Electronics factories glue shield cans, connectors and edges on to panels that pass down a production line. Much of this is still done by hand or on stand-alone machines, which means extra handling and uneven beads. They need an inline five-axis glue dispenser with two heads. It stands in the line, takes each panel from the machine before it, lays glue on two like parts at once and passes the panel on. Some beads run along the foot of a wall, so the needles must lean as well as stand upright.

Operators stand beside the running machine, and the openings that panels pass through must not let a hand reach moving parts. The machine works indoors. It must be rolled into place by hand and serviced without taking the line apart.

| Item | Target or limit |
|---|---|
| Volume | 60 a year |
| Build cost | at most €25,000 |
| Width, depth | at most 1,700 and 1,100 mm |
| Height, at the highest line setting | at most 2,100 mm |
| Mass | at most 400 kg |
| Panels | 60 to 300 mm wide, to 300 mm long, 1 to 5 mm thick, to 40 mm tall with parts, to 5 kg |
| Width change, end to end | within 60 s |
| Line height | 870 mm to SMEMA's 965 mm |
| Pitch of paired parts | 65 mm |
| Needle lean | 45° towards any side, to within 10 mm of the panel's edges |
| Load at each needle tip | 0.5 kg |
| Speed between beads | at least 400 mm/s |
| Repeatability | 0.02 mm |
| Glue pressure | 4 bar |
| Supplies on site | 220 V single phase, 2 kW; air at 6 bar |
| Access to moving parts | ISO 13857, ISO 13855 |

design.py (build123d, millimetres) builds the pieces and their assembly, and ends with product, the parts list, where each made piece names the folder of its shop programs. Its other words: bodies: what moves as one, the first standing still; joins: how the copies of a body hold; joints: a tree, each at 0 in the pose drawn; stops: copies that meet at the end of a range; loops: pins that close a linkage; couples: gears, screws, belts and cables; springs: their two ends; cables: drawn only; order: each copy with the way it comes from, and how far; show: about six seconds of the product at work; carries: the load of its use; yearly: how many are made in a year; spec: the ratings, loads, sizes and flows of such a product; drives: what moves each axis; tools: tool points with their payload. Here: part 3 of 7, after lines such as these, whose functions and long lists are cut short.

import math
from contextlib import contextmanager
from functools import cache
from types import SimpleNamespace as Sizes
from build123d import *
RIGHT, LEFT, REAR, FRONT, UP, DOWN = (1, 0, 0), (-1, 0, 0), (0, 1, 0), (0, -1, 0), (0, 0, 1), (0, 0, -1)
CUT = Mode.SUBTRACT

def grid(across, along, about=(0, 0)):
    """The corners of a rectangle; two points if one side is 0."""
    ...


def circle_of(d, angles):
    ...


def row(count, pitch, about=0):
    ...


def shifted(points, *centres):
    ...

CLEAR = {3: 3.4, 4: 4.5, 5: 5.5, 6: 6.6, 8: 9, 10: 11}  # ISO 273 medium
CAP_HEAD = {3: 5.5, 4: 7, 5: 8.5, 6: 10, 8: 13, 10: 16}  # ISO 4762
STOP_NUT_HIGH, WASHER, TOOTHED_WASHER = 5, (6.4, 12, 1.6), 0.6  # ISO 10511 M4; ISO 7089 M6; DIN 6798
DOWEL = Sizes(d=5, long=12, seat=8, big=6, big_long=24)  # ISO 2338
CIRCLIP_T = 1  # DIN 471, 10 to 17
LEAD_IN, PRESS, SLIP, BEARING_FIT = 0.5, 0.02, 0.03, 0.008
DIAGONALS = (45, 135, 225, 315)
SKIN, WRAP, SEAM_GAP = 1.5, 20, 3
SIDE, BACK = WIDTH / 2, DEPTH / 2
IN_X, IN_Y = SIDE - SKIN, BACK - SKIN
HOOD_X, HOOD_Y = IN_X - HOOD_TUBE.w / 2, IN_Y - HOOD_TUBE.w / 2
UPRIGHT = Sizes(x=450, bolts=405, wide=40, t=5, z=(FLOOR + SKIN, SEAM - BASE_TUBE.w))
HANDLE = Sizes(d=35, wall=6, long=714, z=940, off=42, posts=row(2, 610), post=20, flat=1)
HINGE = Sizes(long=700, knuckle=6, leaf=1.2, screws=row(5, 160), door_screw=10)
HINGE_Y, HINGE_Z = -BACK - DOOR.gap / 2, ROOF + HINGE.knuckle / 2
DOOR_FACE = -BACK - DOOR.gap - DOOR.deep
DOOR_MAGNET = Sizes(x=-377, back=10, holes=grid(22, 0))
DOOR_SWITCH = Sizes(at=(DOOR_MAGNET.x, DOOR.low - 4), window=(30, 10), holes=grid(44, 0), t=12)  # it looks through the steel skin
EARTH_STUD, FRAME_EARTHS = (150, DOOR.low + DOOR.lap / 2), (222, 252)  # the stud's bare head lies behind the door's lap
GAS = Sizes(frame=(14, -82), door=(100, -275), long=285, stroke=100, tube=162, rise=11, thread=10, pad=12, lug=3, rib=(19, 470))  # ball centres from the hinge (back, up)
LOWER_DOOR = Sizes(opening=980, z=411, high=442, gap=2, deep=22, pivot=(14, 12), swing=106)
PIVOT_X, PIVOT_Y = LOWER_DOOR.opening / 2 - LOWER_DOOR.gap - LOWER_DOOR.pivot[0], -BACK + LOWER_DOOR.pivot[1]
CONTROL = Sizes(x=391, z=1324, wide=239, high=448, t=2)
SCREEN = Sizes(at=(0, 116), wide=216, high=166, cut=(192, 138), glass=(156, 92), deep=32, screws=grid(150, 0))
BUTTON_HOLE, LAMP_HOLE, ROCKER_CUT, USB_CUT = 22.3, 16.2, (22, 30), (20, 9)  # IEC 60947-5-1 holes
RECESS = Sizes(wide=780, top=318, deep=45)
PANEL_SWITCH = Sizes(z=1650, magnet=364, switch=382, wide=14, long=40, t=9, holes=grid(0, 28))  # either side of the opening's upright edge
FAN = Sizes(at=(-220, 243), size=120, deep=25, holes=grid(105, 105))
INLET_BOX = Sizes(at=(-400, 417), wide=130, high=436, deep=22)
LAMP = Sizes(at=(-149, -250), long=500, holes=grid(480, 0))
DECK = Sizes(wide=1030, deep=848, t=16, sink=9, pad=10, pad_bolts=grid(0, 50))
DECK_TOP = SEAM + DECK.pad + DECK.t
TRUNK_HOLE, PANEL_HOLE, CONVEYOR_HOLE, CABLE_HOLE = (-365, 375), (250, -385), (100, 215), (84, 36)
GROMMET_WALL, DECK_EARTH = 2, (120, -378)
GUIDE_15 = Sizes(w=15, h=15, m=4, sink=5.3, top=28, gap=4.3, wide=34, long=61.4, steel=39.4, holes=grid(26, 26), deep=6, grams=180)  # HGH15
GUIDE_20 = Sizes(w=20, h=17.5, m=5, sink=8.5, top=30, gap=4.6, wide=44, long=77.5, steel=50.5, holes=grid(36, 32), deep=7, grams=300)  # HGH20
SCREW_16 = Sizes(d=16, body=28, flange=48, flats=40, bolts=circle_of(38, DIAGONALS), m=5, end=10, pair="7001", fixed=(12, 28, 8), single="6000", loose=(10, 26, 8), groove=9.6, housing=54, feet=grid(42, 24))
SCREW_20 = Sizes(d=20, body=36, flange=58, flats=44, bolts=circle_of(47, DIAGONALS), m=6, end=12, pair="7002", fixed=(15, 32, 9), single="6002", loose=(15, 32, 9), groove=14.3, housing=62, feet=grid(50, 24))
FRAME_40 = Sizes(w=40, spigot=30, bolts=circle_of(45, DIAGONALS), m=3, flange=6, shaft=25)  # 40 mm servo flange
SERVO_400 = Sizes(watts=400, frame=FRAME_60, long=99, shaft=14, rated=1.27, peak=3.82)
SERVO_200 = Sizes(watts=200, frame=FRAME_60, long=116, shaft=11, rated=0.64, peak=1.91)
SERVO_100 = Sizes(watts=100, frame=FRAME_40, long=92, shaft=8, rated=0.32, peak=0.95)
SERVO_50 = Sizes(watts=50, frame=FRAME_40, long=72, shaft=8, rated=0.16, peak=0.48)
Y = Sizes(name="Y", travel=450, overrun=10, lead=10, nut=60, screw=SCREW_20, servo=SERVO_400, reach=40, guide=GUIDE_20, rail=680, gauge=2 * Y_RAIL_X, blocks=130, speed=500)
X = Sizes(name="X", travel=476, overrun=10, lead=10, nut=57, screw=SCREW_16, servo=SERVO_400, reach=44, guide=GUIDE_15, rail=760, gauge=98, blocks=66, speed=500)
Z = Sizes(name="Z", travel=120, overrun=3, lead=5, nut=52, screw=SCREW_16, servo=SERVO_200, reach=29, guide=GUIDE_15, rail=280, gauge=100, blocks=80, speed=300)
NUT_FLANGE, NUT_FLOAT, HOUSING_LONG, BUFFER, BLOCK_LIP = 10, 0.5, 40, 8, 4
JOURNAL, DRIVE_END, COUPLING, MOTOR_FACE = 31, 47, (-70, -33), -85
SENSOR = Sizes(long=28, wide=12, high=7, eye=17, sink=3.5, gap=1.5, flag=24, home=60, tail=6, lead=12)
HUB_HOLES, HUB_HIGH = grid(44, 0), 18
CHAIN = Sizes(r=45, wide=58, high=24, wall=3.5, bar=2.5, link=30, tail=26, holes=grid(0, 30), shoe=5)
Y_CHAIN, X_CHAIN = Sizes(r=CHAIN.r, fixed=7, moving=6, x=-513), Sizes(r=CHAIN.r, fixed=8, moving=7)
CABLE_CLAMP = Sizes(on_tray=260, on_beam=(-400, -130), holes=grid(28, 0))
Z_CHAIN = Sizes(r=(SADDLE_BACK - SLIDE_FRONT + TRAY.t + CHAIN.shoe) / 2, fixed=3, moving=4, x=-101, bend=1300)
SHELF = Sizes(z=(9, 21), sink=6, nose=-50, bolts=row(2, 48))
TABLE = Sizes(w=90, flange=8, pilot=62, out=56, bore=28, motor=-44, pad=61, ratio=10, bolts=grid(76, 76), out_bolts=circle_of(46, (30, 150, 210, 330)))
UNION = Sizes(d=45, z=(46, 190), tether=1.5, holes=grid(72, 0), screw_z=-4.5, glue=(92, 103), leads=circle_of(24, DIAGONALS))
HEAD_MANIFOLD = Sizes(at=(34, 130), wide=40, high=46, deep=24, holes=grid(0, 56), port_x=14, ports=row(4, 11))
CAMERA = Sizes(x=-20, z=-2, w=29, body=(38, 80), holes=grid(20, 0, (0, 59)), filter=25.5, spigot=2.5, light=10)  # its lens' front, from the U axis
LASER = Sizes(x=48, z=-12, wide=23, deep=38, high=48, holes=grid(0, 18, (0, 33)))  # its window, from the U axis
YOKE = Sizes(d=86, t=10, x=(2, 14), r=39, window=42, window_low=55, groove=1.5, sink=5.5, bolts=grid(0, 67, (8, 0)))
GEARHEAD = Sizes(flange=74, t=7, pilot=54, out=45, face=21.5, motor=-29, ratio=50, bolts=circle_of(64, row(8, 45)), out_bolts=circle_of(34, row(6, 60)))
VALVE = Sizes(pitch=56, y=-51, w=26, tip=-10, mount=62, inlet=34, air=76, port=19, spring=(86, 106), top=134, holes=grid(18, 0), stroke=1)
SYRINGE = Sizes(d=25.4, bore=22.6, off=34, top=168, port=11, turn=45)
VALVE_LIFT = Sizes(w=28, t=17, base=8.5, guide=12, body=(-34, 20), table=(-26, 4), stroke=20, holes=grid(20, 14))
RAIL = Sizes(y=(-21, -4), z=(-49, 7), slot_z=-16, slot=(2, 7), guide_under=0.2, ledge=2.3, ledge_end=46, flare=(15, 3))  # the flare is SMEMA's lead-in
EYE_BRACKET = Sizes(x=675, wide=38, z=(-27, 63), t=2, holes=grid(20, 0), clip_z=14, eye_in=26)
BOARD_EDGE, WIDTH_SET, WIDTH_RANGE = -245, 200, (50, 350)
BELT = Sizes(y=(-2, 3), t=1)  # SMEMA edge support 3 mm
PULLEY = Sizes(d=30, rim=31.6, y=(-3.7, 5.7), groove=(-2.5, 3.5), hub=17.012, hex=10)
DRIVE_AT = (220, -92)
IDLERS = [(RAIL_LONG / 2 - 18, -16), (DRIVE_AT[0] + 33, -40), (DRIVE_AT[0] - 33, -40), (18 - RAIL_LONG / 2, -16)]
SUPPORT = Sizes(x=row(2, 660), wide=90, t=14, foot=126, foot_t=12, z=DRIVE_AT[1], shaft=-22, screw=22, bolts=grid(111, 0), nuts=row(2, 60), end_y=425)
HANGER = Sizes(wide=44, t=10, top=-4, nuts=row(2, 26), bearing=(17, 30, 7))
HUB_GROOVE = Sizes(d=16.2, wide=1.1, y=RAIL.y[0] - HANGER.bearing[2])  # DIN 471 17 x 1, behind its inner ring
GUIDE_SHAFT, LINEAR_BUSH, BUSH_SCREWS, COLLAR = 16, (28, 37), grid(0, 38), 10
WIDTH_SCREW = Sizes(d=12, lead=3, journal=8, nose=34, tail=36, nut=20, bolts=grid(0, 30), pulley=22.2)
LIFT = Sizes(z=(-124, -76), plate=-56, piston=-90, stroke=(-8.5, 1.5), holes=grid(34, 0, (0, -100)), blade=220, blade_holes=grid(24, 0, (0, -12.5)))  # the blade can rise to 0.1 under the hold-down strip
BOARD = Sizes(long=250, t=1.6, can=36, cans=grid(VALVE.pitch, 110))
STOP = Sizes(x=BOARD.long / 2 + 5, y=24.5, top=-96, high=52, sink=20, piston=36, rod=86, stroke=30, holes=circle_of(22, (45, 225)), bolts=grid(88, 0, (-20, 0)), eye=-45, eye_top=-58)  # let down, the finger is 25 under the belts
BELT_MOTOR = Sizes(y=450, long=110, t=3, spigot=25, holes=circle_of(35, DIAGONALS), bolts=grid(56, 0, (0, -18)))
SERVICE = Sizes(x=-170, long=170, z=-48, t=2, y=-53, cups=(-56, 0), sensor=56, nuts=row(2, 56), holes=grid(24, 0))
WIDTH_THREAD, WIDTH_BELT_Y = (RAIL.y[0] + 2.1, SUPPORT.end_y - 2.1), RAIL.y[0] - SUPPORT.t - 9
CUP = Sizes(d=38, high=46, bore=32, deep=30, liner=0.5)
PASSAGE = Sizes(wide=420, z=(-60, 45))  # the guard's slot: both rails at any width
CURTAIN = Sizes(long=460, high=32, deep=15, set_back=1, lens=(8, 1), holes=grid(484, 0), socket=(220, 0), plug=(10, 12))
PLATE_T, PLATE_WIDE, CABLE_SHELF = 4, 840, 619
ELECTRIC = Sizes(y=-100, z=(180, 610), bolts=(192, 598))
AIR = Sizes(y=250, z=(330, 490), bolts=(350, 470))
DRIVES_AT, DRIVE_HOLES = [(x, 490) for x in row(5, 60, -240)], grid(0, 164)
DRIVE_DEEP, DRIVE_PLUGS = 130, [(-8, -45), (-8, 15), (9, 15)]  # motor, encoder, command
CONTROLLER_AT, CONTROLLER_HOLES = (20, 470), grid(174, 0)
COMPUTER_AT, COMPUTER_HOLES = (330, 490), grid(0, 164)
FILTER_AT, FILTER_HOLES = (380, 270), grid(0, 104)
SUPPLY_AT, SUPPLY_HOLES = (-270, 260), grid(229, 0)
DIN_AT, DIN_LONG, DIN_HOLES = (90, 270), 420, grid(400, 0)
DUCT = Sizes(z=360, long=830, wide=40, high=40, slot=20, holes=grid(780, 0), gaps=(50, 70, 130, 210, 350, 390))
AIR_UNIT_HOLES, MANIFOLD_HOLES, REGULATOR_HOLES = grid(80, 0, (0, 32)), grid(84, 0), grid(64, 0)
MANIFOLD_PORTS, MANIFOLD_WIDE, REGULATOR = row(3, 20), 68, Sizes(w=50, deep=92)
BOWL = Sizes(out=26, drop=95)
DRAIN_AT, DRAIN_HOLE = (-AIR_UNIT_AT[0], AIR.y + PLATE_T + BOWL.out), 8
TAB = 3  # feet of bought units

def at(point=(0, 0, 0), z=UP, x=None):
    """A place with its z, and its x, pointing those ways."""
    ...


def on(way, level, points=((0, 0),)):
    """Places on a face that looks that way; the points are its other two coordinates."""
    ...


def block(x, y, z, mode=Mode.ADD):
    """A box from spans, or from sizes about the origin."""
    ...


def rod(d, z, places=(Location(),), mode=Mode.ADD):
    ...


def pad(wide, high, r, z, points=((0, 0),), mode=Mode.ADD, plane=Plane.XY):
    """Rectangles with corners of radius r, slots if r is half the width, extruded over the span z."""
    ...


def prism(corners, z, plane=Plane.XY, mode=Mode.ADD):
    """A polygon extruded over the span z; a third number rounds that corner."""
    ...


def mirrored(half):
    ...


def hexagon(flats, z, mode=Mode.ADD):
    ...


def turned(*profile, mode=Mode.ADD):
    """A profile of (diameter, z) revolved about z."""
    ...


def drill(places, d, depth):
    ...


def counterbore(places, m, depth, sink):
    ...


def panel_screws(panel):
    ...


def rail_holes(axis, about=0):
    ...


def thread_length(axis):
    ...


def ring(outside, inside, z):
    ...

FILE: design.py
KNUCKLE = HINGE.long / 14


def hinge_leaf(reach, screw_line, first):
    knuckles, under = row(14, KNUCKLE), -HINGE.knuckle / 2
    block(HINGE.long, (0, reach), (under, under + HINGE.leaf))
    rod(HINGE.knuckle, HINGE.long, on(RIGHT, 0))
    pad(KNUCKLE + 0.2, HINGE.knuckle + 0.4, 0, HINGE.knuckle + 1, [(x, 0) for x in knuckles[first::2]], CUT)
    drill(on(UP, 0, [(x, screw_line) for x in HINGE.screws]), CLEAR[4], 4)


@cache
def make_roof_hinge_leaf():
    with BuildPart() as piece:
        hinge_leaf(24, -HOOD_Y - HINGE_Y, 0)
        rod(3, HINGE.long, on(RIGHT, 0))
    return piece.part


@cache
def make_door_hinge_leaf():
    with BuildPart() as piece:
        hinge_leaf(-16, DOOR_FACE + HINGE.door_screw - HINGE_Y, 1)
        rod(3.1, HINGE.long, on(RIGHT, 0), CUT)
    return piece.part


STRUT_BORE = (34, 44 + GAS.stroke)


def ball_socket():
    rod(16, (-3, 8))
    Sphere(5.05, mode=CUT)
    drill(on(UP, -0.5), 10.04, 9)


@cache
def make_ball_stud():
    with BuildPart() as piece:
        Sphere(5)
        rod(6.5, (-GAS.rise, 0))
        hexagon(10, (-GAS.rise, -7))
        rod(6, (-GAS.rise - GAS.thread, -GAS.rise))
    return piece.part


@cache
def make_gas_spring_tube():
    with BuildPart() as piece:
        rod(10, (0, 20), on(RIGHT, 0))
        rod(18, (20, GAS.tube), on(RIGHT, 0))
        rod(15, STRUT_BORE, on(RIGHT, 0), CUT)
        rod(8.1, (STRUT_BORE[1], GAS.tube), on(RIGHT, 0), CUT)
        ball_socket()
    return piece.part


@cache
def make_gas_spring_rod():
    with BuildPart() as piece:
        piston = STRUT_BORE[1] - GAS.long
        rod(10, (-20, 0), on(RIGHT, 0))
        rod(8, (piston, -20), on(RIGHT, 0))
        rod(14.9, (piston - 10, piston), on(RIGHT, 0))
        ball_socket()
    return piece.part


@cache
def make_handle_plug():
    with BuildPart() as piece:
        ribs = HANDLE.d - 2 * HANDLE.wall + 0.4
        turned((0, -12), (ribs - 2, -12), (ribs, -11), (ribs, 0), (HANDLE.d, 0), (HANDLE.d - 3, 3), (0, 3))
    return piece.part


@cache
def make_door_magnet():
    with BuildPart() as piece:
        pad(36, 14, 3, (0, 9))
        drill(on(DOWN, 0, DOOR_MAGNET.holes), 3, 7.5)
    return piece.part


@cache
def make_door_switch():
    with BuildPart() as piece:
        pad(56, 26, 3, (0, DOOR_SWITCH.t))
        pad(DOOR_SWITCH.window[0] - 1, DOOR_SWITCH.window[1] - 1, 1, (-SKIN, 0))
        drill(on(DOWN, 0, DOOR_SWITCH.holes), CLEAR[4], DOOR_SWITCH.t)
    return piece.part


@cache
def make_work_lamp():
    with BuildPart() as piece:
        pad(LAMP.long, 24, 4, (0, TAB))
        prism([(-14, 0), (14, 0), (14, 24, 11), (-14, 24, 11)], LAMP.long - 44, Plane.YZ)
        drill(on(UP, TAB, LAMP.holes), CLEAR[4], TAB)
    return piece.part


@cache
def make_fan_frame():
    with BuildPart() as piece:
        pad(FAN.size, FAN.size, 6, (0, FAN.deep))
        drill(on(UP, FAN.deep), FAN.size - 4, FAN.deep)
        block(FAN.size - 2, 5, (0, 3))
        block(5, FAN.size - 2, (0, 3))
        rod(42, (0, 3))
        rod(8, (0, 20))
        drill(on(DOWN, 0, FAN.holes), 4, FAN.deep)
    return piece.part


@cache
def make_fan_guard():
    with BuildPart() as piece:
        for d in range(115, 35, -20):
            ring(d, d - 4, (0, SKIN))
        rod(35, (0, SKIN))
        with Locations(*[Rot(0, 0, a) * Pos(0, 0, SKIN / 2) for a in DIAGONALS[:2]]):
            Box(math.dist(FAN.holes[0], FAN.holes[3]), 4, SKIN)
        rod(9, (0, SKIN), on(UP, 0, FAN.holes))
        drill(on(UP, SKIN, FAN.holes), CLEAR[4], SKIN)
    return piece.part


@cache
def make_fan_impeller():
    with BuildPart() as piece:
        ring(42, 8.1, (3.1, 23))
        with Locations(*[Rot(0, 0, a) * Pos(38, 0, 13.5) * Rot(35, 0, 0) for a in row(7, 360 / 7)]):
            Box(36, 24, 1.2)
    return piece.part


@cache
def make_touchscreen():
    with BuildPart() as piece:
        pad(SCREEN.wide, SCREEN.high, 5, (0, 6))
        chamfer(piece.edges().group_by(Axis.Z)[-1], 1.5)
        pad(SCREEN.glass[0] + 28, SCREEN.glass[1] + 34, 3, (5, 6), mode=CUT)
        block(*SCREEN.glass, (3, 6), CUT)
        block(SCREEN.cut[0] - 1, SCREEN.cut[1] - 1, (-SCREEN.deep, 0))
        drill(on(DOWN, -SCREEN.deep, SCREEN.screws), 4, 8)
    return piece.part


@cache
def make_screen_glass():
    with BuildPart() as piece:
        block(SCREEN.glass[0] - 0.2, SCREEN.glass[1] - 0.2, (3, 4.5))
    return piece.part


@cache
def make_screen_clamp():
    """A stirrup that bears on the back of the control plate."""
    with BuildPart() as piece:
        block(SCREEN.cut[0] + 8, 40, (-SCREEN.deep - TAB, -CONTROL.t))
        block(SCREEN.cut[0] + 2, 40, (-SCREEN.deep, 0), CUT)
        drill(on(UP, -SCREEN.deep, SCREEN.screws), CLEAR[4], TAB)
    return piece.part


@cache
def make_stop_button_body():
    with BuildPart() as piece:
        turned((0, -20), (22, -20), (22, 1), (29.5, 1), (29.5, 12), (14.1, 12), (14.1, 2), (0, 2))
    return piece.part


@cache
def make_stop_button_head():
    with BuildPart() as piece:
        turned((0, 7), (14, 7), (14, 18), (38, 18), (40, 20), (40, 27), (32, 32), (0, 34))
    return piece.part


@cache
def make_stop_legend():
    with BuildPart() as piece:
        ring(76, BUTTON_HOLE, (0, 1))
    return piece.part


def contact_block(d, wide, deep, panel=CONTROL.t):
    """A ring nut with the contacts behind it."""
    rod(d + 7, (-panel - 8, -panel))
    pad(wide, wide + 8, 2, (-deep, -panel - 8))
    drill(on(UP, 0), d, 21)


@cache
def make_stop_contacts():
    with BuildPart() as piece:
        contact_block(22, 30, 47)
    return piece.part


@cache
def make_start_button():
    with BuildPart() as piece:
        turned((0, -20), (22, -20), (22, 0), (29.5, 0), (28, 9), (24, 9), (24, 7), (23, 7), (22, 10), (0, 11))
    return piece.part


@cache
def make_start_contacts():
    with BuildPart() as piece:
        contact_block(22, 30, 47)
    return piece.part


@cache
def make_reset_switch():
    with BuildPart() as piece:
        turned((0, -20), (16, -20), (16, 0), (24, 0), (22, 9), (12, 9), (12, 11), (0, 11))
        block(1.5, 8, (6, 11), CUT)
    return piece.part


@cache
def make_reset_contacts():
    with BuildPart() as piece:
        contact_block(16, 22, 36)
    return piece.part


@cache
def make_alarm_lamp():
    with BuildPart() as piece:
        turned((0, -20), (16, -20), (16, 0), (22, 0), (22, 5), (19, 5), (17, 11), (0, 13))
    return piece.part


@cache
def make_alarm_terminals():
    with BuildPart() as piece:
        contact_block(16, 22, 36)
    return piece.part


@cache
def make_power_rocker():
    with BuildPart() as piece:
        pad(26, 34, 2, (0, 2))
        prism([(-13, 2), (13, 2), (13, 8), (0, 4.5), (-13, 3.5)], 19, Plane.YZ)
        block(ROCKER_CUT[0] - 0.3, ROCKER_CUT[1] - 0.3, (-24, 0))
        prism(mirrored([(ROCKER_CUT[1] / 2 - 0.5, -10), (ROCKER_CUT[1] / 2 + 0.5, -CONTROL.t - 0.1)]), 8, Plane.YZ)
    return piece.part


@cache
def make_usb_socket():
    with BuildPart() as piece:
        pad(24, 12, 2, (0, 1))
        block(USB_CUT[0] - 0.3, USB_CUT[1] - 0.3, (-24, 0))
        prism(mirrored([(USB_CUT[1] / 2 - 0.5, -10), (USB_CUT[1] / 2 + 0.5, -CONTROL.t - 0.1)]), 6, Plane.YZ)
        block(12.5, 5.1, (-9, 1), CUT)  # USB type A
    return piece.part


@cache
def make_isolator():
    with BuildPart() as piece:
        pad(64, 64, 5, (0, 4))
        rod(44, (0, 10))
        pad(12, 52, 5, (4, 20))
        rod(22, (-20, 0))
    return piece.part


@cache
def make_isolator_contacts():
    with BuildPart() as piece:
        contact_block(22, 48, 64, SKIN)
    return piece.part


def bulkhead(out, bore):
    hexagon(20, (0, 5))
    rod(18, (0, out))
    rod(16, (-18, 0))
    drill(on(UP, out), *bore)


@cache
def make_mains_gland():
    with BuildPart() as piece:
        bulkhead(20, (9, 38))
    return piece.part


@cache
def make_air_inlet():
    with BuildPart() as piece:
        bulkhead(14, (8, 32))
    return piece.part


@cache
def make_line_socket():
    with BuildPart() as piece:
        bulkhead(12, (13, 9))
    return piece.part


@cache
def make_bulkhead_nut():
    with BuildPart() as piece:
        hexagon(20, (0, 4))
        Hole(8)
    return piece.part


# ---- Bought parts of the axes
def rail_section(guide, play):
    w, waist, h = guide.w / 2 + play, 0.365 * guide.w + play, guide.h
    return mirrored([(w, 0), (w, 0.45 * h + play), (waist, 0.58 * h + play), (waist, 0.68 * h - play), (w, 0.8 * h - play), (w, h + play)])


def profile_rail(axis):
    guide = axis.guide
    prism(rail_section(guide, 0), axis.rail, Plane.YZ)
    counterbore(on(UP, guide.h, [(x, 0) for x in rail_holes(axis)]), guide.m, guide.h, guide.sink)


def guide_block(guide):
    block(guide.steel, guide.wide, (guide.gap, guide.top))
    block(guide.long, guide.wide - 1, (guide.gap, guide.top - 1.2))  # end caps with wipers
    prism(rail_section(guide, 0.03), guide.long, Plane.YZ, CUT)
    drill(on(UP, guide.top, guide.holes), guide.m, guide.deep)


def ball_screw(axis):
    screw, long = axis.screw, thread_length(axis)
    journal, tail, clip = screw.fixed[0] + BEARING_FIT, screw.loose[0] + BEARING_FIT, long + screw.loose[2]
    turned((0, -DRIVE_END), (screw.end, -DRIVE_END), (screw.end, -JOURNAL), (journal, -JOURNAL), (journal, 0), (screw.d - 1.6, 0), (screw.d, 0.8), (screw.d, long - 0.8),
           (screw.d - 1.6, long), (tail, long), (tail, clip), (screw.groove, clip), (screw.groove, clip + 1.1), (tail, clip + 1.1), (tail, clip + 3), (0, clip + 3))


def ball_nut(axis):
    screw = axis.screw
    rod(screw.flange, (-NUT_FLANGE, 0))
    block(screw.flange, screw.flats, (-NUT_FLANGE, 0), Mode.INTERSECT)
    ring(screw.body - 0.02, screw.d + 0.2, (-NUT_FLANGE, axis.nut - NUT_FLANGE))
    drill(on(UP, 0, screw.bolts), CLEAR[screw.m], NUT_FLANGE)


def lock_nut(screw):
    journal = screw.fixed[0]
    pad(journal + 7, journal + 7, 3, (-12, -5))
    ring(journal + 5, journal, (-12, 0))


def circlip(shaft, groove):
    ring(shaft + 4, groove, (0, CIRCLIP_T))
    block((0, 20), 2, (0, CIRCLIP_T), CUT)


def disc_coupling(axis):
    low, top = COUPLING
    middle = (low + top) / 2
    turned((axis.servo.shaft, low), (32, low), (32, middle - 3), (26, middle - 3), (26, middle - 1), (32, middle - 1), (32, middle + 1), (26, middle + 1), (26, middle + 3),
           (32, middle + 3), (32, top), (axis.screw.end, top), (axis.screw.end, middle), (axis.servo.shaft, middle))
    for hub in ((low, low + 12), (top - 12, top)):
        block(1, (0, 16), hub, CUT)
        drill(on(RIGHT, 16, [(11, sum(hub) / 2)]), 6, 9)
        rod(3, 8, on(RIGHT, 0, [(11, sum(hub) / 2)]))


def plugs(servo):
    """Power and encoder socket of a servo motor."""
    return [(0, servo.frame.w / 2 + 10, back - servo.long) for back in (42, 12)]


def servo_stator(servo):
    frame, w = servo.frame, servo.frame.w
    pad(w, w, 4, (24 - servo.long, 0))
    pad(w - 3, w - 3, 8, (-servo.long, 0))  # encoder cover
    notch = w - 2 * frame.bolts[0][0] + CAP_HEAD[frame.m] + 1
    pad(notch, notch, 3, (-servo.long, -frame.flange), grid(w, w), CUT)
    rod(frame.spigot - 0.02, (0, 3))
    for _, top, z in plugs(servo):
        block(16, (0, top), (z - 8, z + 8))
    drill(on(UP, 0, frame.bolts), CLEAR[frame.m], frame.flange)
    rod(servo.shaft + 0.06, (20 - servo.long, 3), mode=CUT)
    rod(w / 2 + 1, (29.95 - servo.long, -11.95), mode=CUT)


def servo_rotor(servo):
    rod(servo.shaft, (21 - servo.long, servo.frame.shaft))
    rod(servo.frame.w / 2, (30 - servo.long, -12))


def cable_chain(chain):
    """About the middle of its bend; the fixed run, at -y, ends in the anchor bracket."""
    r, link, inner = chain.r, CHAIN.link, CHAIN.wide / 2 - CHAIN.wall
    pins = [(-k * link, -r) for k in range(chain.fixed, 0, -1)] + circle_of(2 * r, row(6, 36)) + [(-k * link, r) for k in range(1, chain.moving + 1)]
    links = [Pos((a[0] + b[0]) / 2, (a[1] + b[1]) / 2) * Rot(0, 0, math.degrees(math.atan2(b[1] - a[1], b[0] - a[0]))) for a, b in zip(pins, pins[1:])]
    tail = (pins[0][0] - CHAIN.tail, pins[0][0])
    for side in (1, -1):
        with Locations(*[p * Pos(0, 0, side * (inner + 1)) for p in links]):
            Box(link - 4, CHAIN.high - 3, 2)
        block(tail, (-r - CHAIN.high / 2, -r + 8), (side * inner, side * (inner + 2)))
        rod(CHAIN.high - 1, (side * inner, side * CHAIN.wide / 2), on(UP, 0, pins))
        with Locations(*[p * Pos(0, side * (CHAIN.high - CHAIN.bar) / 2) for p in links]):
            Box(12, CHAIN.bar, CHAIN.wide - 1)
    block(tail, (-r - CHAIN.high / 2, CHAIN.bar - r - CHAIN.high / 2), 2 * inner)
    drill(chain_anchor(chain), CLEAR[4], CHAIN.bar)


def chain_anchor(chain):
    return on(FRONT, -chain.r - CHAIN.high / 2, shifted(CHAIN.holes, (-chain.fixed * CHAIN.link - CHAIN.tail / 2, 0)))


@cache
def make_y_rail():
    with BuildPart() as piece:
        profile_rail(Y)
    return piece.part


@cache
def make_x_rail():
    with BuildPart() as piece:
        profile_rail(X)
    return piece.part


@cache
def make_z_rail():
    with BuildPart() as piece:
        profile_rail(Z)
    return piece.part


@cache
def make_guide_block_20():
    with BuildPart() as piece:
        guide_block(GUIDE_20)
    return piece.part


@cache
def make_guide_block_15():
    with BuildPart() as piece:
        guide_block(GUIDE_15)
    return piece.part


@cache
def make_y_ball_screw():
    with BuildPart() as piece:
        ball_screw(Y)
    return piece.part


@cache
def make_x_ball_screw():
    with BuildPart() as piece:
        ball_screw(X)
    return piece.part


@cache
def make_z_ball_screw():
    with BuildPart() as piece:
        ball_screw(Z)
    return piece.part


@cache
def make_y_ball_nut():
    with BuildPart() as piece:
        ball_nut(Y)
    return piece.part


@cache
def make_x_ball_nut():
    with BuildPart() as piece:
        ball_nut(X)
    return piece.part


@cache
def make_z_ball_nut():
    with BuildPart() as piece:
        ball_nut(Z)
    return piece.part


@cache
def make_y_coupling():
    with BuildPart() as piece:
        disc_coupling(Y)
    return piece.part


@cache
def make_x_coupling():
    with BuildPart() as piece:
        disc_coupling(X)
    return piece.part


@cache
def make_z_coupling():
    with BuildPart() as piece:
        disc_coupling(Z)
    return piece.part


@cache
def make_lock_nut_16():
    with BuildPart() as piece:
        lock_nut(SCREW_16)
    return piece.part


@cache
def make_lock_nut_20():
    with BuildPart() as piece:
        lock_nut(SCREW_20)
    return piece.part


@cache
def make_circlip_16():
    with BuildPart() as piece:
        circlip(SCREW_16.loose[0], SCREW_16.groove)
    return piece.part


@cache
def make_circlip_20():
    with BuildPart() as piece:
        circlip(SCREW_20.loose[0], SCREW_20.groove)
    return piece.part


@cache
def make_hub_circlip():
    with BuildPart() as piece:
        circlip(HANGER.bearing[0], HUB_GROOVE.d)
    return piece.part


@cache
def make_buffer_16():
    with BuildPart() as piece:
        ring(SCREW_16.body, SCREW_16.d + 2, (BLOCK_LIP, BLOCK_LIP + BUFFER))
    return piece.part


@cache
def make_buffer_20():
    with BuildPart() as piece:
        ring(SCREW_20.body, SCREW_20.d + 2, (BLOCK_LIP, BLOCK_LIP + BUFFER))
    return piece.part


@cache
def make_servo_400_stator():
    with BuildPart() as piece:
        servo_stator(SERVO_400)
    return piece.part


@cache
def make_servo_400_rotor():
    with BuildPart() as piece:
        servo_rotor(SERVO_400)
    return piece.part


@cache
def make_servo_200_stator():
    with BuildPart() as piece:
        servo_stator(SERVO_200)
    return piece.part


@cache
def make_servo_200_rotor():
    with BuildPart() as piece:
        servo_rotor(SERVO_200)
    return piece.part


@cache
def make_servo_100_stator():
    with BuildPart() as piece:
        servo_stator(SERVO_100)
    return piece.part


@cache
def make_servo_100_rotor():
    with BuildPart() as piece:
        servo_rotor(SERVO_100)
    return piece.part

@cache
def make_servo_50_stator():
    with BuildPart() as piece:
        servo_stator(SERVO_50)
    return piece.part


@cache
def make_servo_50_rotor():
    with BuildPart() as piece:
        servo_rotor(SERVO_50)
    return piece.part


@cache
def make_y_cable_chain():
    with BuildPart() as piece:
        cable_chain(Y_CHAIN)
    return piece.part


@cache
def make_x_cable_chain():
    with BuildPart() as piece:
        cable_chain(X_CHAIN)
    return piece.part


@cache
def make_z_cable_chain():
    with BuildPart() as piece:
        cable_chain(Z_CHAIN)
    return piece.part


@cache
def make_chain_end_bracket():
    with BuildPart() as piece:
        block(CHAIN.tail, CHAIN.wide, (0.05 - CHAIN.shoe, 0))
        drill(on(UP, 0, CHAIN.holes), CLEAR[4], CHAIN.shoe)
        drill(on(UP, -CHAIN.bar, CHAIN.holes), 8.5, CHAIN.shoe)
    return piece.part


def flat_sensor():
    block((-SENSOR.tail, SENSOR.long - SENSOR.tail), SENSOR.wide, (0, SENSOR.high))
    counterbore(on(UP, SENSOR.high), 3, SENSOR.high, SENSOR.sink)
    drill(on(UP, SENSOR.high, [(SENSOR.eye, 0)]), 7, 0.3)


def feet(holes):
    """The mounting strip of a bought unit."""
    (x0, y0), (x1, y1) = holes
    block((x0 - 6, x1 + 6), (y0 - 6, y1 + 6), (0, TAB))
    drill(on(UP, TAB, holes), CLEAR[4], TAB)


@cache
def make_proximity_sensor():
    with BuildPart() as piece:
        flat_sensor()
    return piece.part


@cache
def make_hall_sensor():
    with BuildPart() as piece:
        flat_sensor()
    return piece.part


@cache
def make_position_eye():
    with BuildPart() as piece:
        flat_sensor()
    return piece.part


@cache
def make_cable_clamp():
    with BuildPart() as piece:
        feet(CABLE_CLAMP.holes)
        block(14, CHAIN.wide, (0, CHAIN.high - 2))
        block(14, CHAIN.wide - 2 * CHAIN.wall, (5.6, CHAIN.high - 5.6), CUT)
    return piece.part


@cache
def make_deck_grommet():
    with BuildPart() as piece:
        wide, deep = CABLE_HOLE
        pad(wide + 6, deep + 6, 13, (0, 1))
        pad(wide + 0.4, deep + 0.4, 10.2, (-DECK.t - 1, 0))
        pad(wide - 2 * GROMMET_WALL, deep - 2 * GROMMET_WALL, 10 - GROMMET_WALL, (-DECK.t - 1, 1), mode=CUT)
    return piece.part


@cache
def make_drain_grommet():
    with BuildPart() as piece:
        rod(DRAIN_HOLE + 3, (0, 1.5))
        rod(DRAIN_HOLE + 0.4, (-SKIN - 1.5, 0))
        drill(on(UP, 1.5), 4.5, SKIN + 3)
    return piece.part


@cache
def make_sensor_hub():
    with BuildPart() as piece:
        feet(HUB_HOLES)
        pad(32, 20, 2, (0, HUB_HIGH))
    return piece.part


# ---- Bought parts of the head
@cache
def make_rotary_table_housing():
    with BuildPart() as piece:
        seat_z, pinion = SHELF.z[1], on(UP, 0, [(0, TABLE.motor)])
        pad(TABLE.w, TABLE.w, 5, (seat_z, seat_z + TABLE.flange))
        rod(TABLE.pilot - 0.03, (seat_z - 8, seat_z))
        rod(TABLE.w - 2, (seat_z, UNION.z[0]))
        pad(42, 42, 4, (seat_z, TABLE.pad), [(0, TABLE.motor)])
        rod(TABLE.out + 0.04, (0, 44), mode=CUT)
        rod(TABLE.bore + 1, (0, UNION.z[0]), mode=CUT)
        rod(81, (25.97, 33.03), mode=CUT)
        rod(16.06, (25.97, 56.03), pinion, CUT)
        rod(10, (56, TABLE.pad), pinion, CUT)
        rod(FRAME_40.spigot, (TABLE.pad - 3.5, TABLE.pad), pinion, CUT)
        drill(on(DOWN, seat_z, TABLE.bolts), CLEAR[5], TABLE.flange)
        drill(on(UP, TABLE.pad, shifted(FRAME_40.bolts, (0, TABLE.motor))), 3, 8)
        drill(on(UP, UNION.z[0], UNION.holes), 4, 8)
    return piece.part


@cache
def make_rotary_table_output():
    with BuildPart() as piece:
        rod(80, (26, 33))
        ring(TABLE.out - 0.02, TABLE.bore, (0, 43))
        drill(on(DOWN, 0, TABLE.out_bolts), 4, 8)
    return piece.part


@cache
def make_rotary_table_pinion():
    with BuildPart() as piece:
        rod(7.8, (26, 34))
        rod(16, (34, 56))
        drill(on(UP, 56), SERVO_100.shaft, 20.5)
    return piece.part


@cache
def make_rotary_union_stator():
    """Air ways below, slip rings above; a spring tether keeps it from turning."""
    with BuildPart() as piece:
        low, top = UNION.z
        pad(TABLE.w - 6, 12, 6, (low, low + UNION.tether))
        turned((0, low + 1), (UNION.d, low + 1), (UNION.d, top - 36), (UNION.d - 3, top - 36), (UNION.d - 3, top), (0, top))
        rod(TABLE.bore - 0.04, (low, low + 30), mode=CUT)
        rod(TABLE.bore + 6.06, (low + 9.97, low + 17.03), mode=CUT)
        drill(on(UP, low + UNION.tether, UNION.holes), CLEAR[4], UNION.tether)
    return piece.part


@cache
def make_rotary_union_rotor():
    with BuildPart() as piece:
        low, stem = UNION.z[0], TABLE.bore - 0.1
        turned((0, -YOKE.t), (stem - 2 * LEAD_IN, -YOKE.t), (stem, LEAD_IN - YOKE.t), (stem, low + 29), (0, low + 29))
        rod(TABLE.bore + 6, (low + 10, low + 17))
    return piece.part


@cache
def make_head_manifold():
    with BuildPart() as piece:
        feet(HEAD_MANIFOLD.holes)
        block(HEAD_MANIFOLD.wide, HEAD_MANIFOLD.high, (0, 10))
        pad(HEAD_MANIFOLD.wide, 10, 1, (10, HEAD_MANIFOLD.deep), [(0, z) for z in HEAD_MANIFOLD.ports])
    return piece.part


@cache
def make_gearhead_housing():
    with BuildPart() as piece:
        rod(GEARHEAD.flange, (-GEARHEAD.t, 0))
        rod(GEARHEAD.pilot - 0.02, (0, 17))
        pad(FRAME_40.w, FRAME_40.w, 4, (GEARHEAD.motor, 0))
        turned((0, GEARHEAD.motor), (FRAME_40.spigot, GEARHEAD.motor), (FRAME_40.spigot, GEARHEAD.motor + 3.5), (16.06, GEARHEAD.motor + 3.5), (16.06, -0.03), (GEARHEAD.out + 0.04, -0.03),
               (GEARHEAD.out + 0.04, 9.97), (49, 9.97), (49, 14.03), (GEARHEAD.out + 0.04, 14.03), (GEARHEAD.out + 0.04, 17), (0, 17), mode=CUT)
        drill(on(UP, 0, GEARHEAD.bolts), CLEAR[3], GEARHEAD.t)
        drill(on(DOWN, GEARHEAD.motor, FRAME_40.bolts), 3, 8)
    return piece.part


@cache
def make_gearhead_output():
    with BuildPart() as piece:
        rod(GEARHEAD.out - 0.02, (1, GEARHEAD.face))
        rod(48, (10, 14))
        rod(34.2, (0, 8.03), mode=CUT)
        drill(on(UP, GEARHEAD.face, GEARHEAD.out_bolts), 3, 7)
    return piece.part


@cache
def make_wave_generator():
    with BuildPart() as piece:
        rod(16, (-24, 0))
        rod(34, (0, 8))
        drill(on(DOWN, -24), SERVO_50.shaft, 21)
    return piece.part


@cache
def make_camera():
    with BuildPart() as piece:
        pad(CAMERA.w, CAMERA.w, 2, CAMERA.body)
        turned((0, 3), (CAMERA.filter, 3), (CAMERA.filter, 0), (28, 0), (28, 14), (26, 14), (26, 18), (28, 18), (28, 30), (25, 30), (25, CAMERA.body[0]), (0, CAMERA.body[0]))
        drill(on(FRONT, -CAMERA.w / 2, CAMERA.holes), 3, 7)
    return piece.part


@cache
def make_ring_light():
    with BuildPart() as piece:
        turned((30, -CAMERA.light), (50, -CAMERA.light), (50, 0), (CAMERA.filter, 0), (CAMERA.filter, CAMERA.spigot), (23, CAMERA.spigot), (23, -2))  # filter thread M25.5 x 0.5
    return piece.part


@cache
def make_height_sensor():
    with BuildPart() as piece:
        pad(LASER.wide, LASER.deep, 2, (0, LASER.high))
        drill(on(DOWN, 0, grid(0, 18)), 10, 1)
        drill(on(FRONT, -LASER.deep / 2, LASER.holes), 3, 7)
    return piece.part


@cache
def make_valve_lift_body():
    """About the valve's screws, from the table's face. Air holds the table down on a stop screw, which matches the two tips; a spring lifts it."""
    with BuildPart() as piece:
        low = VALVE_LIFT.body[0]
        block(VALVE_LIFT.w, (VALVE_LIFT.base, VALVE_LIFT.t), VALVE_LIFT.body)
        prism(lift_guide(0), VALVE_LIFT.body)
        block(6, (0, VALVE_LIFT.base), (-14, VALVE_LIFT.stroke - 8), CUT)
        rod(6, (low - 4, low), on(UP, 0, [(0, 12)]))
        drill(on(REAR, VALVE_LIFT.t, VALVE_LIFT.holes), 4, VALVE_LIFT.t - VALVE_LIFT.base)
    return piece.part


def lift_guide(play):
    half = VALVE_LIFT.guide / 2 + play
    return mirrored([(half, VALVE_LIFT.base), (half, 7), (half - 1, 6), (half, 5), (half, 3.5 - play)])


@cache
def make_valve_lift_table():
    with BuildPart() as piece:
        block(VALVE_LIFT.w, (0, VALVE_LIFT.base - 0.2), VALVE_LIFT.table)
        prism(lift_guide(0.03), VALVE_LIFT.table, mode=CUT)
        block(5.6, (0, VALVE_LIFT.base - 0.2), (-14, -8))
        drill(on(FRONT, 0, VALVE.holes), 3, VALVE_LIFT.base)
    return piece.part


@cache
def make_valve_body():
    """From below: fluid chamber, seal, air cylinder. Air under the piston lifts the needle."""
    with BuildPart() as piece:
        pad(VALVE.w, VALVE.w, 2, (48, 112))
        pad(18, 18, 4, (28, 48))
        rod(12, (22, 28))
        rod(8, (-VALVE.port, 0), on(RIGHT, 0, [(0, VALVE.air)]))
        rod(9, (VALVE.air - 5, VALVE.air + 14), on(UP, 0, [(-VALVE.port, 0)]))
        turned((0, 22), (6, 22), (6, 42), (3.04, 42), (3.04, VALVE.air - 3), (20, VALVE.air - 3), (20, 112), (0, 112), mode=CUT)
        drill(on(RIGHT, 9, [(0, VALVE.inlet)]), 5, 9)
        drill(on(LEFT, -VALVE.port, [(0, VALVE.air)]), 2, 12)
        drill(on(UP, VALVE.air + 14, [(-VALVE.port, 0)]), 4, 16)
        drill(on(FRONT, -VALVE.w / 2, shifted(VALVE.holes, (0, VALVE.mount))), CLEAR[3], VALVE.w)
    return piece.part


@cache
def make_valve_needle():
    with BuildPart() as piece:
        rod(3, (21, VALVE.spring[1] - VALVE.stroke))
        rod(19.94, (VALVE.spring[0] - 6, VALVE.spring[0]))
    return piece.part


@cache
def make_valve_spring():
    with BuildPart() as piece:
        ring(12, 9, (0, VALVE.spring[1] - VALVE.spring[0]))
    return piece.part


@cache
def make_stroke_adjuster():
    with BuildPart() as piece:
        turned((0, VALVE.spring[1]), (20, VALVE.spring[1]), (20, 112), (23, 112), (23, 116), (12, 116), (12, 121), (18, 121), (18, VALVE.top - 1), (16, VALVE.top), (0, VALVE.top))
    return piece.part


@cache
def make_nozzle_nut():
    with BuildPart() as piece:
        hexagon(16, (19, 28))
        rod(4, (13, 19))  # ISO 80369-7 Luer
        drill(on(UP, 28), 12, 7)
        Hole(0.75)
    return piece.part


@cache
def make_dispensing_tip():
    with BuildPart() as piece:
        turned((0.6, VALVE.tip), (1.2, VALVE.tip), (1.2, 9), (4, 9), (7, 19), (4, 19), (4, 12.5), (0.6, 11))
    return piece.part


@cache
def make_feed_elbow():
    with BuildPart() as piece:
        rod(5, (5, 9), on(RIGHT, 0))
        rod(8, (9, SYRINGE.off), on(RIGHT, 0))
        rod(10, (-5, 11), on(UP, 0, [(SYRINGE.off, 0)]))
        rod(2.5, (5, SYRINGE.off), on(RIGHT, 0), CUT)
        drill(on(UP, 11, [(SYRINGE.off, 0)]), 4, 13)
    return piece.part


@cache
def make_syringe():
    with BuildPart() as piece:
        pad(44, 28, 10, (SYRINGE.top - 3, SYRINGE.top))
        turned((0, 38), (4, 38), (4, 45), (8, 45), (SYRINGE.d, 50), (SYRINGE.d, SYRINGE.top), (0, SYRINGE.top))
        turned((0, 38), (2, 38), (2, 46), (SYRINGE.bore, 52), (SYRINGE.bore, SYRINGE.top), (0, SYRINGE.top), mode=CUT)
    return piece.part


@cache
def make_syringe_cap():
    with BuildPart() as piece:
        rod(SYRINGE.bore, (-10, 0))
        pad(44, 28, 10, (0, 5))
        rod(12, (0, 16))
        rod(2.5, (-10, 12), mode=CUT)
        drill(on(LEFT, -6, [(0, SYRINGE.port)]), 4, 6)
    return piece.part


# ---- Bought parts of the conveyor
def belt(wheels, t, across):
    """Runs clockwise round wheels (x, z, radius); a negative radius lies on the belt's back."""
    for grow, mode in ((t, Mode.ADD), (0, CUT)):
        circles, runs = [(Vector(x, z), r + grow - t * (r < 0)) for x, z, r in wheels], []
        for (a, ra), (b, rb) in zip(circles, circles[1:] + circles[:1]):
            out = (b - a).normalized().rotate(Axis.Z, math.degrees(math.acos((ra - rb) / (b - a).length)))
            runs.append((a + out * ra, b + out * rb))
        with BuildSketch(Plane.XZ) as loop:
            with BuildLine():
                for (a, b), (c, _) in zip(runs, runs[1:] + runs[:1]):
                    Line(a, b)
                    TangentArc(b, c, tangent=b - a)
            make_face()
        extrude(loop.sketch, across / 2, both=True, mode=mode)


@cache
def make_edge_belt():
    with BuildPart() as piece:
        r = PULLEY.d / 2
        belt([(*IDLERS[0], r), (*IDLERS[1], -r), (*DRIVE_AT, r), (*IDLERS[2], -r), (*IDLERS[3], r)], BELT.t, BELT.y[1] - BELT.y[0])
    return piece.part


@cache
def make_width_belt():
    with BuildPart() as piece:
        belt([(x, 0, WIDTH_SCREW.pulley / 2) for x in SUPPORT.x], 2, 9)
    return piece.part


@cache
def make_width_pulley():
    with BuildPart() as piece:
        turned((WIDTH_SCREW.journal, -7), (27, -7), (27, -5), (WIDTH_SCREW.pulley, -5), (WIDTH_SCREW.pulley, 5), (27, 5), (27, 7), (WIDTH_SCREW.journal, 7))
    return piece.part


@cache
def make_width_screw():
    with BuildPart() as piece:
        start, end = WIDTH_THREAD
        rod(WIDTH_SCREW.d, WIDTH_THREAD)
        rod(WIDTH_SCREW.journal, (start - WIDTH_SCREW.nose, end + WIDTH_SCREW.tail))
    return piece.part


@cache
def make_width_nut():
    with BuildPart() as piece:
        pad(22, 40, 8, (0, 5))
        ring(WIDTH_SCREW.nut - 0.1, WIDTH_SCREW.d + 0.2, (-SUPPORT.t, 10))
        drill(on(UP, 5, WIDTH_SCREW.bolts), CLEAR[4], 5)
    return piece.part


@cache
def make_flanged_bush():
    with BuildPart() as piece:
        rod(16, (0, 2))
        ring(12.03, WIDTH_SCREW.journal + 0.05, (-10, 2))
    return piece.part


@cache
def make_linear_bush():
    with BuildPart() as piece:
        pad(30, 48, 12, (SUPPORT.t, SUPPORT.t + 6))
        ring(LINEAR_BUSH[0] - 0.02, GUIDE_SHAFT + 0.04, (0, LINEAR_BUSH[1]))
        drill(on(DOWN, SUPPORT.t, BUSH_SCREWS), CLEAR[4], 6)
    return piece.part


@cache
def make_shaft_collar():
    with BuildPart() as piece:
        ring(30, GUIDE_SHAFT, (0, COLLAR))
        block(1.5, (0, 15), (0, COLLAR), CUT)
        rod(4, 10, on(RIGHT, 0, [(11.5, COLLAR / 2)]))
    return piece.part


@cache
def make_belt_motor():
    with BuildPart() as piece:
        turned((8.06, -2), (BELT_MOTOR.spigot, -2), (BELT_MOTOR.spigot, 0), (42, 0), (42, 44), (40, 44), (40, 46), (42, 46), (42, BELT_MOTOR.long), (0, BELT_MOTOR.long), (0, 16.05), (21, 16.05), (21, 9.95), (8.06, 9.95))
        drill(on(DOWN, 0, BELT_MOTOR.holes), 3, 7)
    return piece.part


@cache
def make_belt_motor_shaft():
    with BuildPart() as piece:
        rod(8, (-20, 10))
        rod(20, (10, 16))
        block(8, (3, 4), (-20, -5), CUT)
    return piece.part


def beam_coupling(end=-38):
    """About the face of a gear motor, with a flat for its shaft and a clamp screw 7 from each end."""
    ring(22, 8, (end, -8))
    block(8, (3, 5), (-23, -8))
    block(1, (-11, 0), (end, -8), CUT)
    rod(3, 8, on(RIGHT, 0, grid(0, -22 - end, (-8, end / 2 - 4))))


@cache
def make_hexagon_coupling():
    """Longer by the friction discs between its hubs, which slip before the belts can hurt a hand."""
    with BuildPart() as piece:
        beam_coupling(-50)
        hexagon(PULLEY.hex, (-50, -23), CUT)
    return piece.part


@cache
def make_width_coupling():
    with BuildPart() as piece:
        beam_coupling()
    return piece.part


@cache
def make_lift_cylinder():
    with BuildPart() as piece:
        rods = on(UP, 0, grid(16, 0, (0, sum(RAIL.y) / 2)))
        block(HANGER.wide, RAIL.y, LIFT.z)
        rod(6.06, (LIFT.piston, LIFT.z[1]), rods, CUT)
        rod(10, (LIFT.piston - 6 + LIFT.stroke[0], LIFT.piston + LIFT.stroke[1]), rods, CUT)
        drill(on(REAR, RAIL.y[1], LIFT.holes), CLEAR[4], RAIL.y[1] - RAIL.y[0])
    return piece.part


@cache
def make_lift_piston():
    with BuildPart() as piece:
        rods = on(UP, 0, grid(16, 0, (0, sum(RAIL.y) / 2)))
        block(40, (RAIL.y[0] + 1, RAIL.y[1] - 1), (LIFT.plate - 8, LIFT.plate))
        rod(6, (LIFT.piston, LIFT.plate - 8), rods)
        rod(9.94, (LIFT.piston - 6, LIFT.piston), rods)
        drill(on(UP, LIFT.plate, LIFT.blade_holes), 4, 7.5)
    return piece.part


@cache
def make_stop_cylinder():
    with BuildPart() as piece:
        pad(25, 24, 3, (0, STOP.high))
        rod(6.06, (STOP.piston, STOP.high), mode=CUT)
        rod(12, (STOP.piston - STOP.stroke, STOP.piston + 6), mode=CUT)
        counterbore(on(UP, STOP.high, STOP.holes), 3, STOP.high, STOP.sink)
    return piece.part


@cache
def make_stop_piston():
    with BuildPart() as piece:
        turned((0, STOP.piston), (11.94, STOP.piston), (11.94, STOP.piston + 6), (6, STOP.piston + 6), (6, STOP.rod), (4, STOP.rod), (4, STOP.rod + 6), (0, STOP.rod + 6))
    return piece.part


@cache
def make_photo_eye():
    with BuildPart() as piece:
        block(30, (0, 36), 14)
        drill(on(DOWN, -7, grid(10, 0, (0, 31))), 6, 0.5)
        drill(on(UP, 7, shifted(EYE_BRACKET.holes, (0, 22))), 4, 7)
    return piece.part


def curtain_stick(looks):
    """Its lenses look along y, up or down; its keyed socket is on one end cap."""
    (lens_wide, lens_sunk), (plug_d, plug_long), face = CURTAIN.lens, CURTAIN.plug, CURTAIN.high / 2
    feet(CURTAIN.holes)
    pad(CURTAIN.long, CURTAIN.high, 2, (0, CURTAIN.deep))
    block(PASSAGE.wide, (looks * (face - lens_sunk), looks * face), row(2, lens_wide, CURTAIN.deep / 2), CUT)
    rod(plug_d, (0, plug_long), on(UP, CURTAIN.deep, [CURTAIN.socket]))


@cache
def make_light_curtain_emitter():
    with BuildPart() as piece:
        curtain_stick(1)
    return piece.part


@cache
def make_light_curtain_receiver():
    with BuildPart() as piece:
        curtain_stick(-1)
    return piece.part


@cache
def make_lead_clip():
    with BuildPart() as piece:
        block(30, (0, 4), 10)
        block(10, (2.9, 4), (0, 11))
        drill(on(FRONT, 0, EYE_BRACKET.holes), CLEAR[4], 4)
    return piece.part


@cache
def make_cup_liner():
    """It hangs in the purge cup by its rim, and is lifted out and thrown away."""
    with BuildPart() as piece:
        t, top, low = CUP.liner, CUP.bore - 0.4, 2 - CUP.deep
        turned((0, low), (top - 3, low), (top, 0), (CUP.d + 6, 0), (CUP.d + 6, t), (top - 2 * t, t), (top - 3 - 2 * t, low + t), (0, low + t))
    return piece.part


@cache
def make_wiper_sponge():
    with BuildPart() as piece:
        rod(CUP.bore + 1, (0, CUP.deep))
    return piece.part


@cache
def make_tip_sensor():
    with BuildPart() as piece:
        pad(36, 36, 4, (0, CUP.high + 1))
        drill(on(UP, CUP.high + 1), 20, 16)
        drill(on(DOWN, 0, SERVICE.holes), 4, 8)
    return piece.part


@cache
def make_workpiece():
    with BuildPart() as piece:
        block(BOARD.long, WIDTH_SET - 0.6, (-BOARD.t, 0))
        pad(BOARD.can, BOARD.can, 2, (0, 3), BOARD.cans)
    return piece.part


# ---- Bought electrics and pneumatics
@cache
def make_servo_drive():
    with BuildPart() as piece:
        feet(DRIVE_HOLES)
        block(40, 150, (0, DRIVE_DEEP - 6))
        pad(8, 4, 0, (12, 100), [(-20, y) for y in row(12, 11)], CUT)
        block(28, (52, 68), (DRIVE_DEEP - 7, DRIVE_DEEP), CUT)
        for x, y in DRIVE_PLUGS:
            block((x - 6, x + 6), (y - 20, y + 20), (0, DRIVE_DEEP))
    return piece.part


@cache
def make_motion_controller():
    with BuildPart() as piece:
        feet(CONTROLLER_HOLES)
        pad(160, 110, 3, (0, 30))
        block(150, 70, (0, 40))
    return piece.part


@cache
def make_vision_computer():
    with BuildPart() as piece:
        feet(COMPUTER_HOLES)
        pad(150, 150, 4, (0, 60))
        pad(5, 150, 0, (50, 60), [(x, 0) for x in row(13, 10)], CUT)
    return piece.part


@cache
def make_mains_filter():
    with BuildPart() as piece:
        feet(FILTER_HOLES)
        pad(50, 88, 4, (0, 40))
    return piece.part


@cache
def make_power_supply():
    with BuildPart() as piece:
        feet(SUPPLY_HOLES)
        block(215, 115, (0, 30))
        pad(4, 70, 0, (29, 30), [(x, 0) for x in row(12, 12)], CUT)
    return piece.part


@cache
def make_din_rail():
    with BuildPart() as piece:
        prism(mirrored([(13.5, 0), (13.5, 6.5), (17.5, 6.5), (17.5, 7.5), (12.5, 7.5), (12.5, 1)]), DIN_LONG, Plane.YZ)  # EN 60715 TH 35
        drill(on(UP, 1, DIN_HOLES), CLEAR[4], 1)
    return piece.part


def rail_device(wide, high, deep):
    prism(mirrored([(high / 2, 4), (high / 2, 0.7 * deep), (high / 4, 0.7 * deep), (high / 4, deep)]), wide, Plane.YZ)
    block(wide, 35, (6.5, 7.5), CUT)
    block(wide, 33.8, (4, 6.5), CUT)


@cache
def make_circuit_breaker():
    with BuildPart() as piece:
        rail_device(36, 84, 74)
        block(30, (2, 10), (74, 82))
    return piece.part


@cache
def make_contactor():
    with BuildPart() as piece:
        rail_device(45, 84, 90)
    return piece.part


@cache
def make_safety_relay():
    with BuildPart() as piece:
        rail_device(23, 84, 114)
    return piece.part


@cache
def make_curtain_relay():
    with BuildPart() as piece:
        rail_device(23, 84, 114)
    return piece.part


@cache
def make_brake_relay():
    with BuildPart() as piece:
        rail_device(16, 84, 74)
    return piece.part


@cache
def make_terminal_row():
    with BuildPart() as piece:
        rail_device(160, 84, 50)
        pad(0.6, 84, 0, (33, 50), [(x, 0) for x in row(19, 8)], CUT)
    return piece.part


@cache
def make_wiring_duct():
    with BuildPart() as piece:
        block(DUCT.long, DUCT.wide, (0, DUCT.high))
        block(DUCT.long, DUCT.wide - 3, (1, DUCT.high), CUT)
        pad(9, DUCT.wide, 0, (6, DUCT.high), [(x, 0) for x in row(41, DUCT.slot)], CUT)
        pad(DUCT.slot, 4, 0, (6, DUCT.high), [(x, -DUCT.wide / 2) for x in DUCT.gaps], CUT)  # fingers broken out for the feeders
        drill(on(UP, 1, DUCT.holes), CLEAR[4], 1)
    return piece.part


@cache
def make_air_service_unit():
    with BuildPart() as piece:
        feet(AIR_UNIT_HOLES)
        block(130, (-20, 27), (0, 48))
        rod(36, (-BOWL.drop, 62), on(REAR, 0, [(0, BOWL.out)]))
        rod(40, (0, 66))
    return piece.part


@cache
def make_solenoid_manifold():
    with BuildPart() as piece:
        feet(MANIFOLD_HOLES)
        block(MANIFOLD_WIDE, 60, (0, 36))
        pad(18, 96, 2, (36, 62), [(x, -14) for x in MANIFOLD_PORTS])
    return piece.part


@cache
def make_glue_regulator():
    with BuildPart() as piece:
        feet(REGULATOR_HOLES)
        pad(REGULATOR.w, REGULATOR.w, 4, (0, REGULATOR.deep))
        block(30, 12, (REGULATOR.deep - 1, REGULATOR.deep), CUT)  # display
    return piece.part


# ---- Where each copy stands, the body that it moves with, and its step of assembly
PLACES, BODIES, JOINS, ORDER = {}, {"frame": []}, [], []
JOINTS, COUPLES, STOPS, LOOPS, DRIVES, SPRINGS = [], [], [], [], [], []


def spot(place, point=(0, 0, 0)):
    return [round(v, 3) for v in (place * Pos(*point)).position]


def heading(place, way=UP):
    return tuple(round(b - a, 4) + 0.0 for a, b in zip(place.position, (place * Pos(*way)).position))


def within(frames, places):
    return [f * p for f in (frames if isinstance(frames, list) else [frames]) for p in places]


def wall(way, point=(0, 0, 0)):
    """A place on an upright face that looks that way, with its y up."""
    return at(point, way, tuple(Vector(UP).cross(Vector(way))))


def copies(piece, places, body="frame"):
    names = []
    for place in places if isinstance(places, list) else [places]:
        PLACES.setdefault(piece, []).append(place)
        names.append(f"{piece}-{len(PLACES[piece])}")
    BODIES.setdefault(body, []).extend(names)
    return names


def put(names, way=UP, travel=60, **how):
    ORDER.append({"put": names, **(how or {"from": way, "travel": travel})})
    return names


def fit(piece, places, way=None, body="frame", travel=60, own=UP, via=()):
    """Copies come from that way, or each along its own axis; via leads on out of the cabinet."""
    places = places if isinstance(places, list) else [places]
    names, ways = copies(piece, places, body), [way or heading(p, own) for p in places]
    for w in dict.fromkeys(ways):
        put([n for n, v in zip(names, ways) if v == w], w, travel, **({"path": [[travel * v for v in w], *via]} if via else {}))
    return names


def screws(m, long, places, body="frame", kind="Cap", via=()):
    return fit(f"{kind} screw M{m}x{long}", places, body=body, travel=long + 2, via=via)


def buttons(m, long, places, body="frame", via=()):
    return screws(m, long, places, body, "Button", via)


def nuts(m, places, body="frame", travel=14, via=()):
    return fit(f"Nut M{m}", places, body=body, travel=travel, via=via)


def bolts(places, grip, body, via=()):
    """M4 button screws through plastic and sheet, with stop nuts behind."""
    buttons(4, 12, places, body, via)
    fit("Stop nut M4", within(places, on(DOWN, -grip)), body=body, travel=14)


def earth(place, body="frame", stud_in=None, via=()):
    """On an M5 stud or screw of its own: a toothed washer that bites a land masked from the coat, and the ring terminal over it."""
    if stud_in:
        studs(12, place * Pos(0, 0, -SKIN), stud_in, body, 5)
    fit("Toothed washer", place, body=body, via=via)
    fit("Earth lug", place * Pos(0, 0, TOOTHED_WASHER), body=body, via=via)
    if stud_in:
        nuts(5, place * Pos(0, 0, TOOTHED_WASHER + 1), body)
    else:
        screws(5, 8, place * Pos(0, 0, TOOTHED_WASHER + 1), body, via=via)


def join(kind, these, those):
    """Pairs the two lists off; the shorter one is spread evenly over the longer."""
    count = max(len(these), len(those))
    JOINS.extend([these[k * len(these) // count], those[k * len(those) // count], kind] for k in range(count))


@contextmanager
def aside(name, way=UP, travel=100, **how):
    """What is fitted inside is built on the bench, and goes in as one."""
    first = len(ORDER)
    yield
    ORDER[first:] = [{"group": name, "steps": ORDER[first:]}]
    put(["@" + name], way, travel, **how)


def joint(name, kind, parent, point, axis, limits=None, **more):
    JOINTS.append({"name": name, "type": kind, "on": parent, "moves": more.pop("moves", name), "at": point, "axis": axis, **({"range": limits} if limits else {}), **more})


def stop(name, value, these, those):
    STOPS.append({"joint": name, "at": value, "between": [these[0], those[0]]})


def bearing(name, place, inner_body, outer_body, way):
    return put(copies(f"Bearing {name} inner", place, inner_body) + copies(f"Bearing {name} outer", place, outer_body), way)


def studs(long, places, panel, body="frame", m=4):
    join("press", fit(f"Stud M{m}x{long}", places, body=body, travel=long + 2, own=DOWN), panel)


def dowels(places, seated_in, body="frame"):
    """Pressed half way into a face."""
    join("press", fit(f"Dowel {DOWEL.d}x{DOWEL.long}", within(places, on(UP, -DOWEL.long / 2)), body=body, travel=DOWEL.long), seated_in)


def rear_skin(piece, panel):
    with aside(piece.lower(), REAR):
        skin = fit(piece, REAR_WALL)
        join("press", fit("Clinch nut", within(REAR_WALL, on(DOWN, -SKIN, shifted(panel_screws(panel), panel.at))), travel=5), skin)
    return skin


FRONT_WALL, REAR_WALL = wall(FRONT, (0, -BACK, 0)), wall(REAR, (0, BACK, 0))
SIDE_SKINS = [wall(RIGHT, (-IN_X, 0, 0)), wall(RIGHT, (SIDE, 0, 0))]
VENTS = [wall(RIGHT, (RECESS.deep - SIDE, 0, 0)), wall(LEFT, (SIDE - RECESS.deep, 0, 0))]
ELECTRICS, PNEUMATICS = wall(FRONT, (0, ELECTRIC.y - PLATE_T, 0)), wall(REAR, (0, AIR.y + PLATE_T, 0))
CONTROLS = FRONT_WALL * Pos(CONTROL.x, CONTROL.z, -SKIN)
INLETS = REAR_WALL * Pos(0, 0, -INLET_BOX.deep)
FRAME_LUGS = [at((UPRIGHT.bolts, AIR.y - UPRIGHT.t, z), FRONT, LEFT) for z in FRAME_EARTHS]
HOOD_LUG, DECK_LUG, BARREL = at((EARTH_STUD[0], -IN_Y, EARTH_STUD[1]), REAR, DOWN), at((*DECK_EARTH, DECK_TOP)), (18, 0, TOOTHED_WASHER + 2.6)
SIDE_WALLS = [wall(LEFT, (-SIDE, 0, 0)), wall(RIGHT, (SIDE, 0, 0))]
PANEL_SWITCHES = within(SIDE_WALLS, [at((PANEL_SWITCH.switch, PANEL_SWITCH.z, -SKIN), DOWN, LEFT)])
DOOR_LUGS = {side: at((side * (LOWER_DOOR.opening / 2 - LOWER_DOOR.gap - SKIN), PIVOT_Y, LOWER_DOOR.z), (-side, 0, 0), DOWN) for side in (-1, 1)}
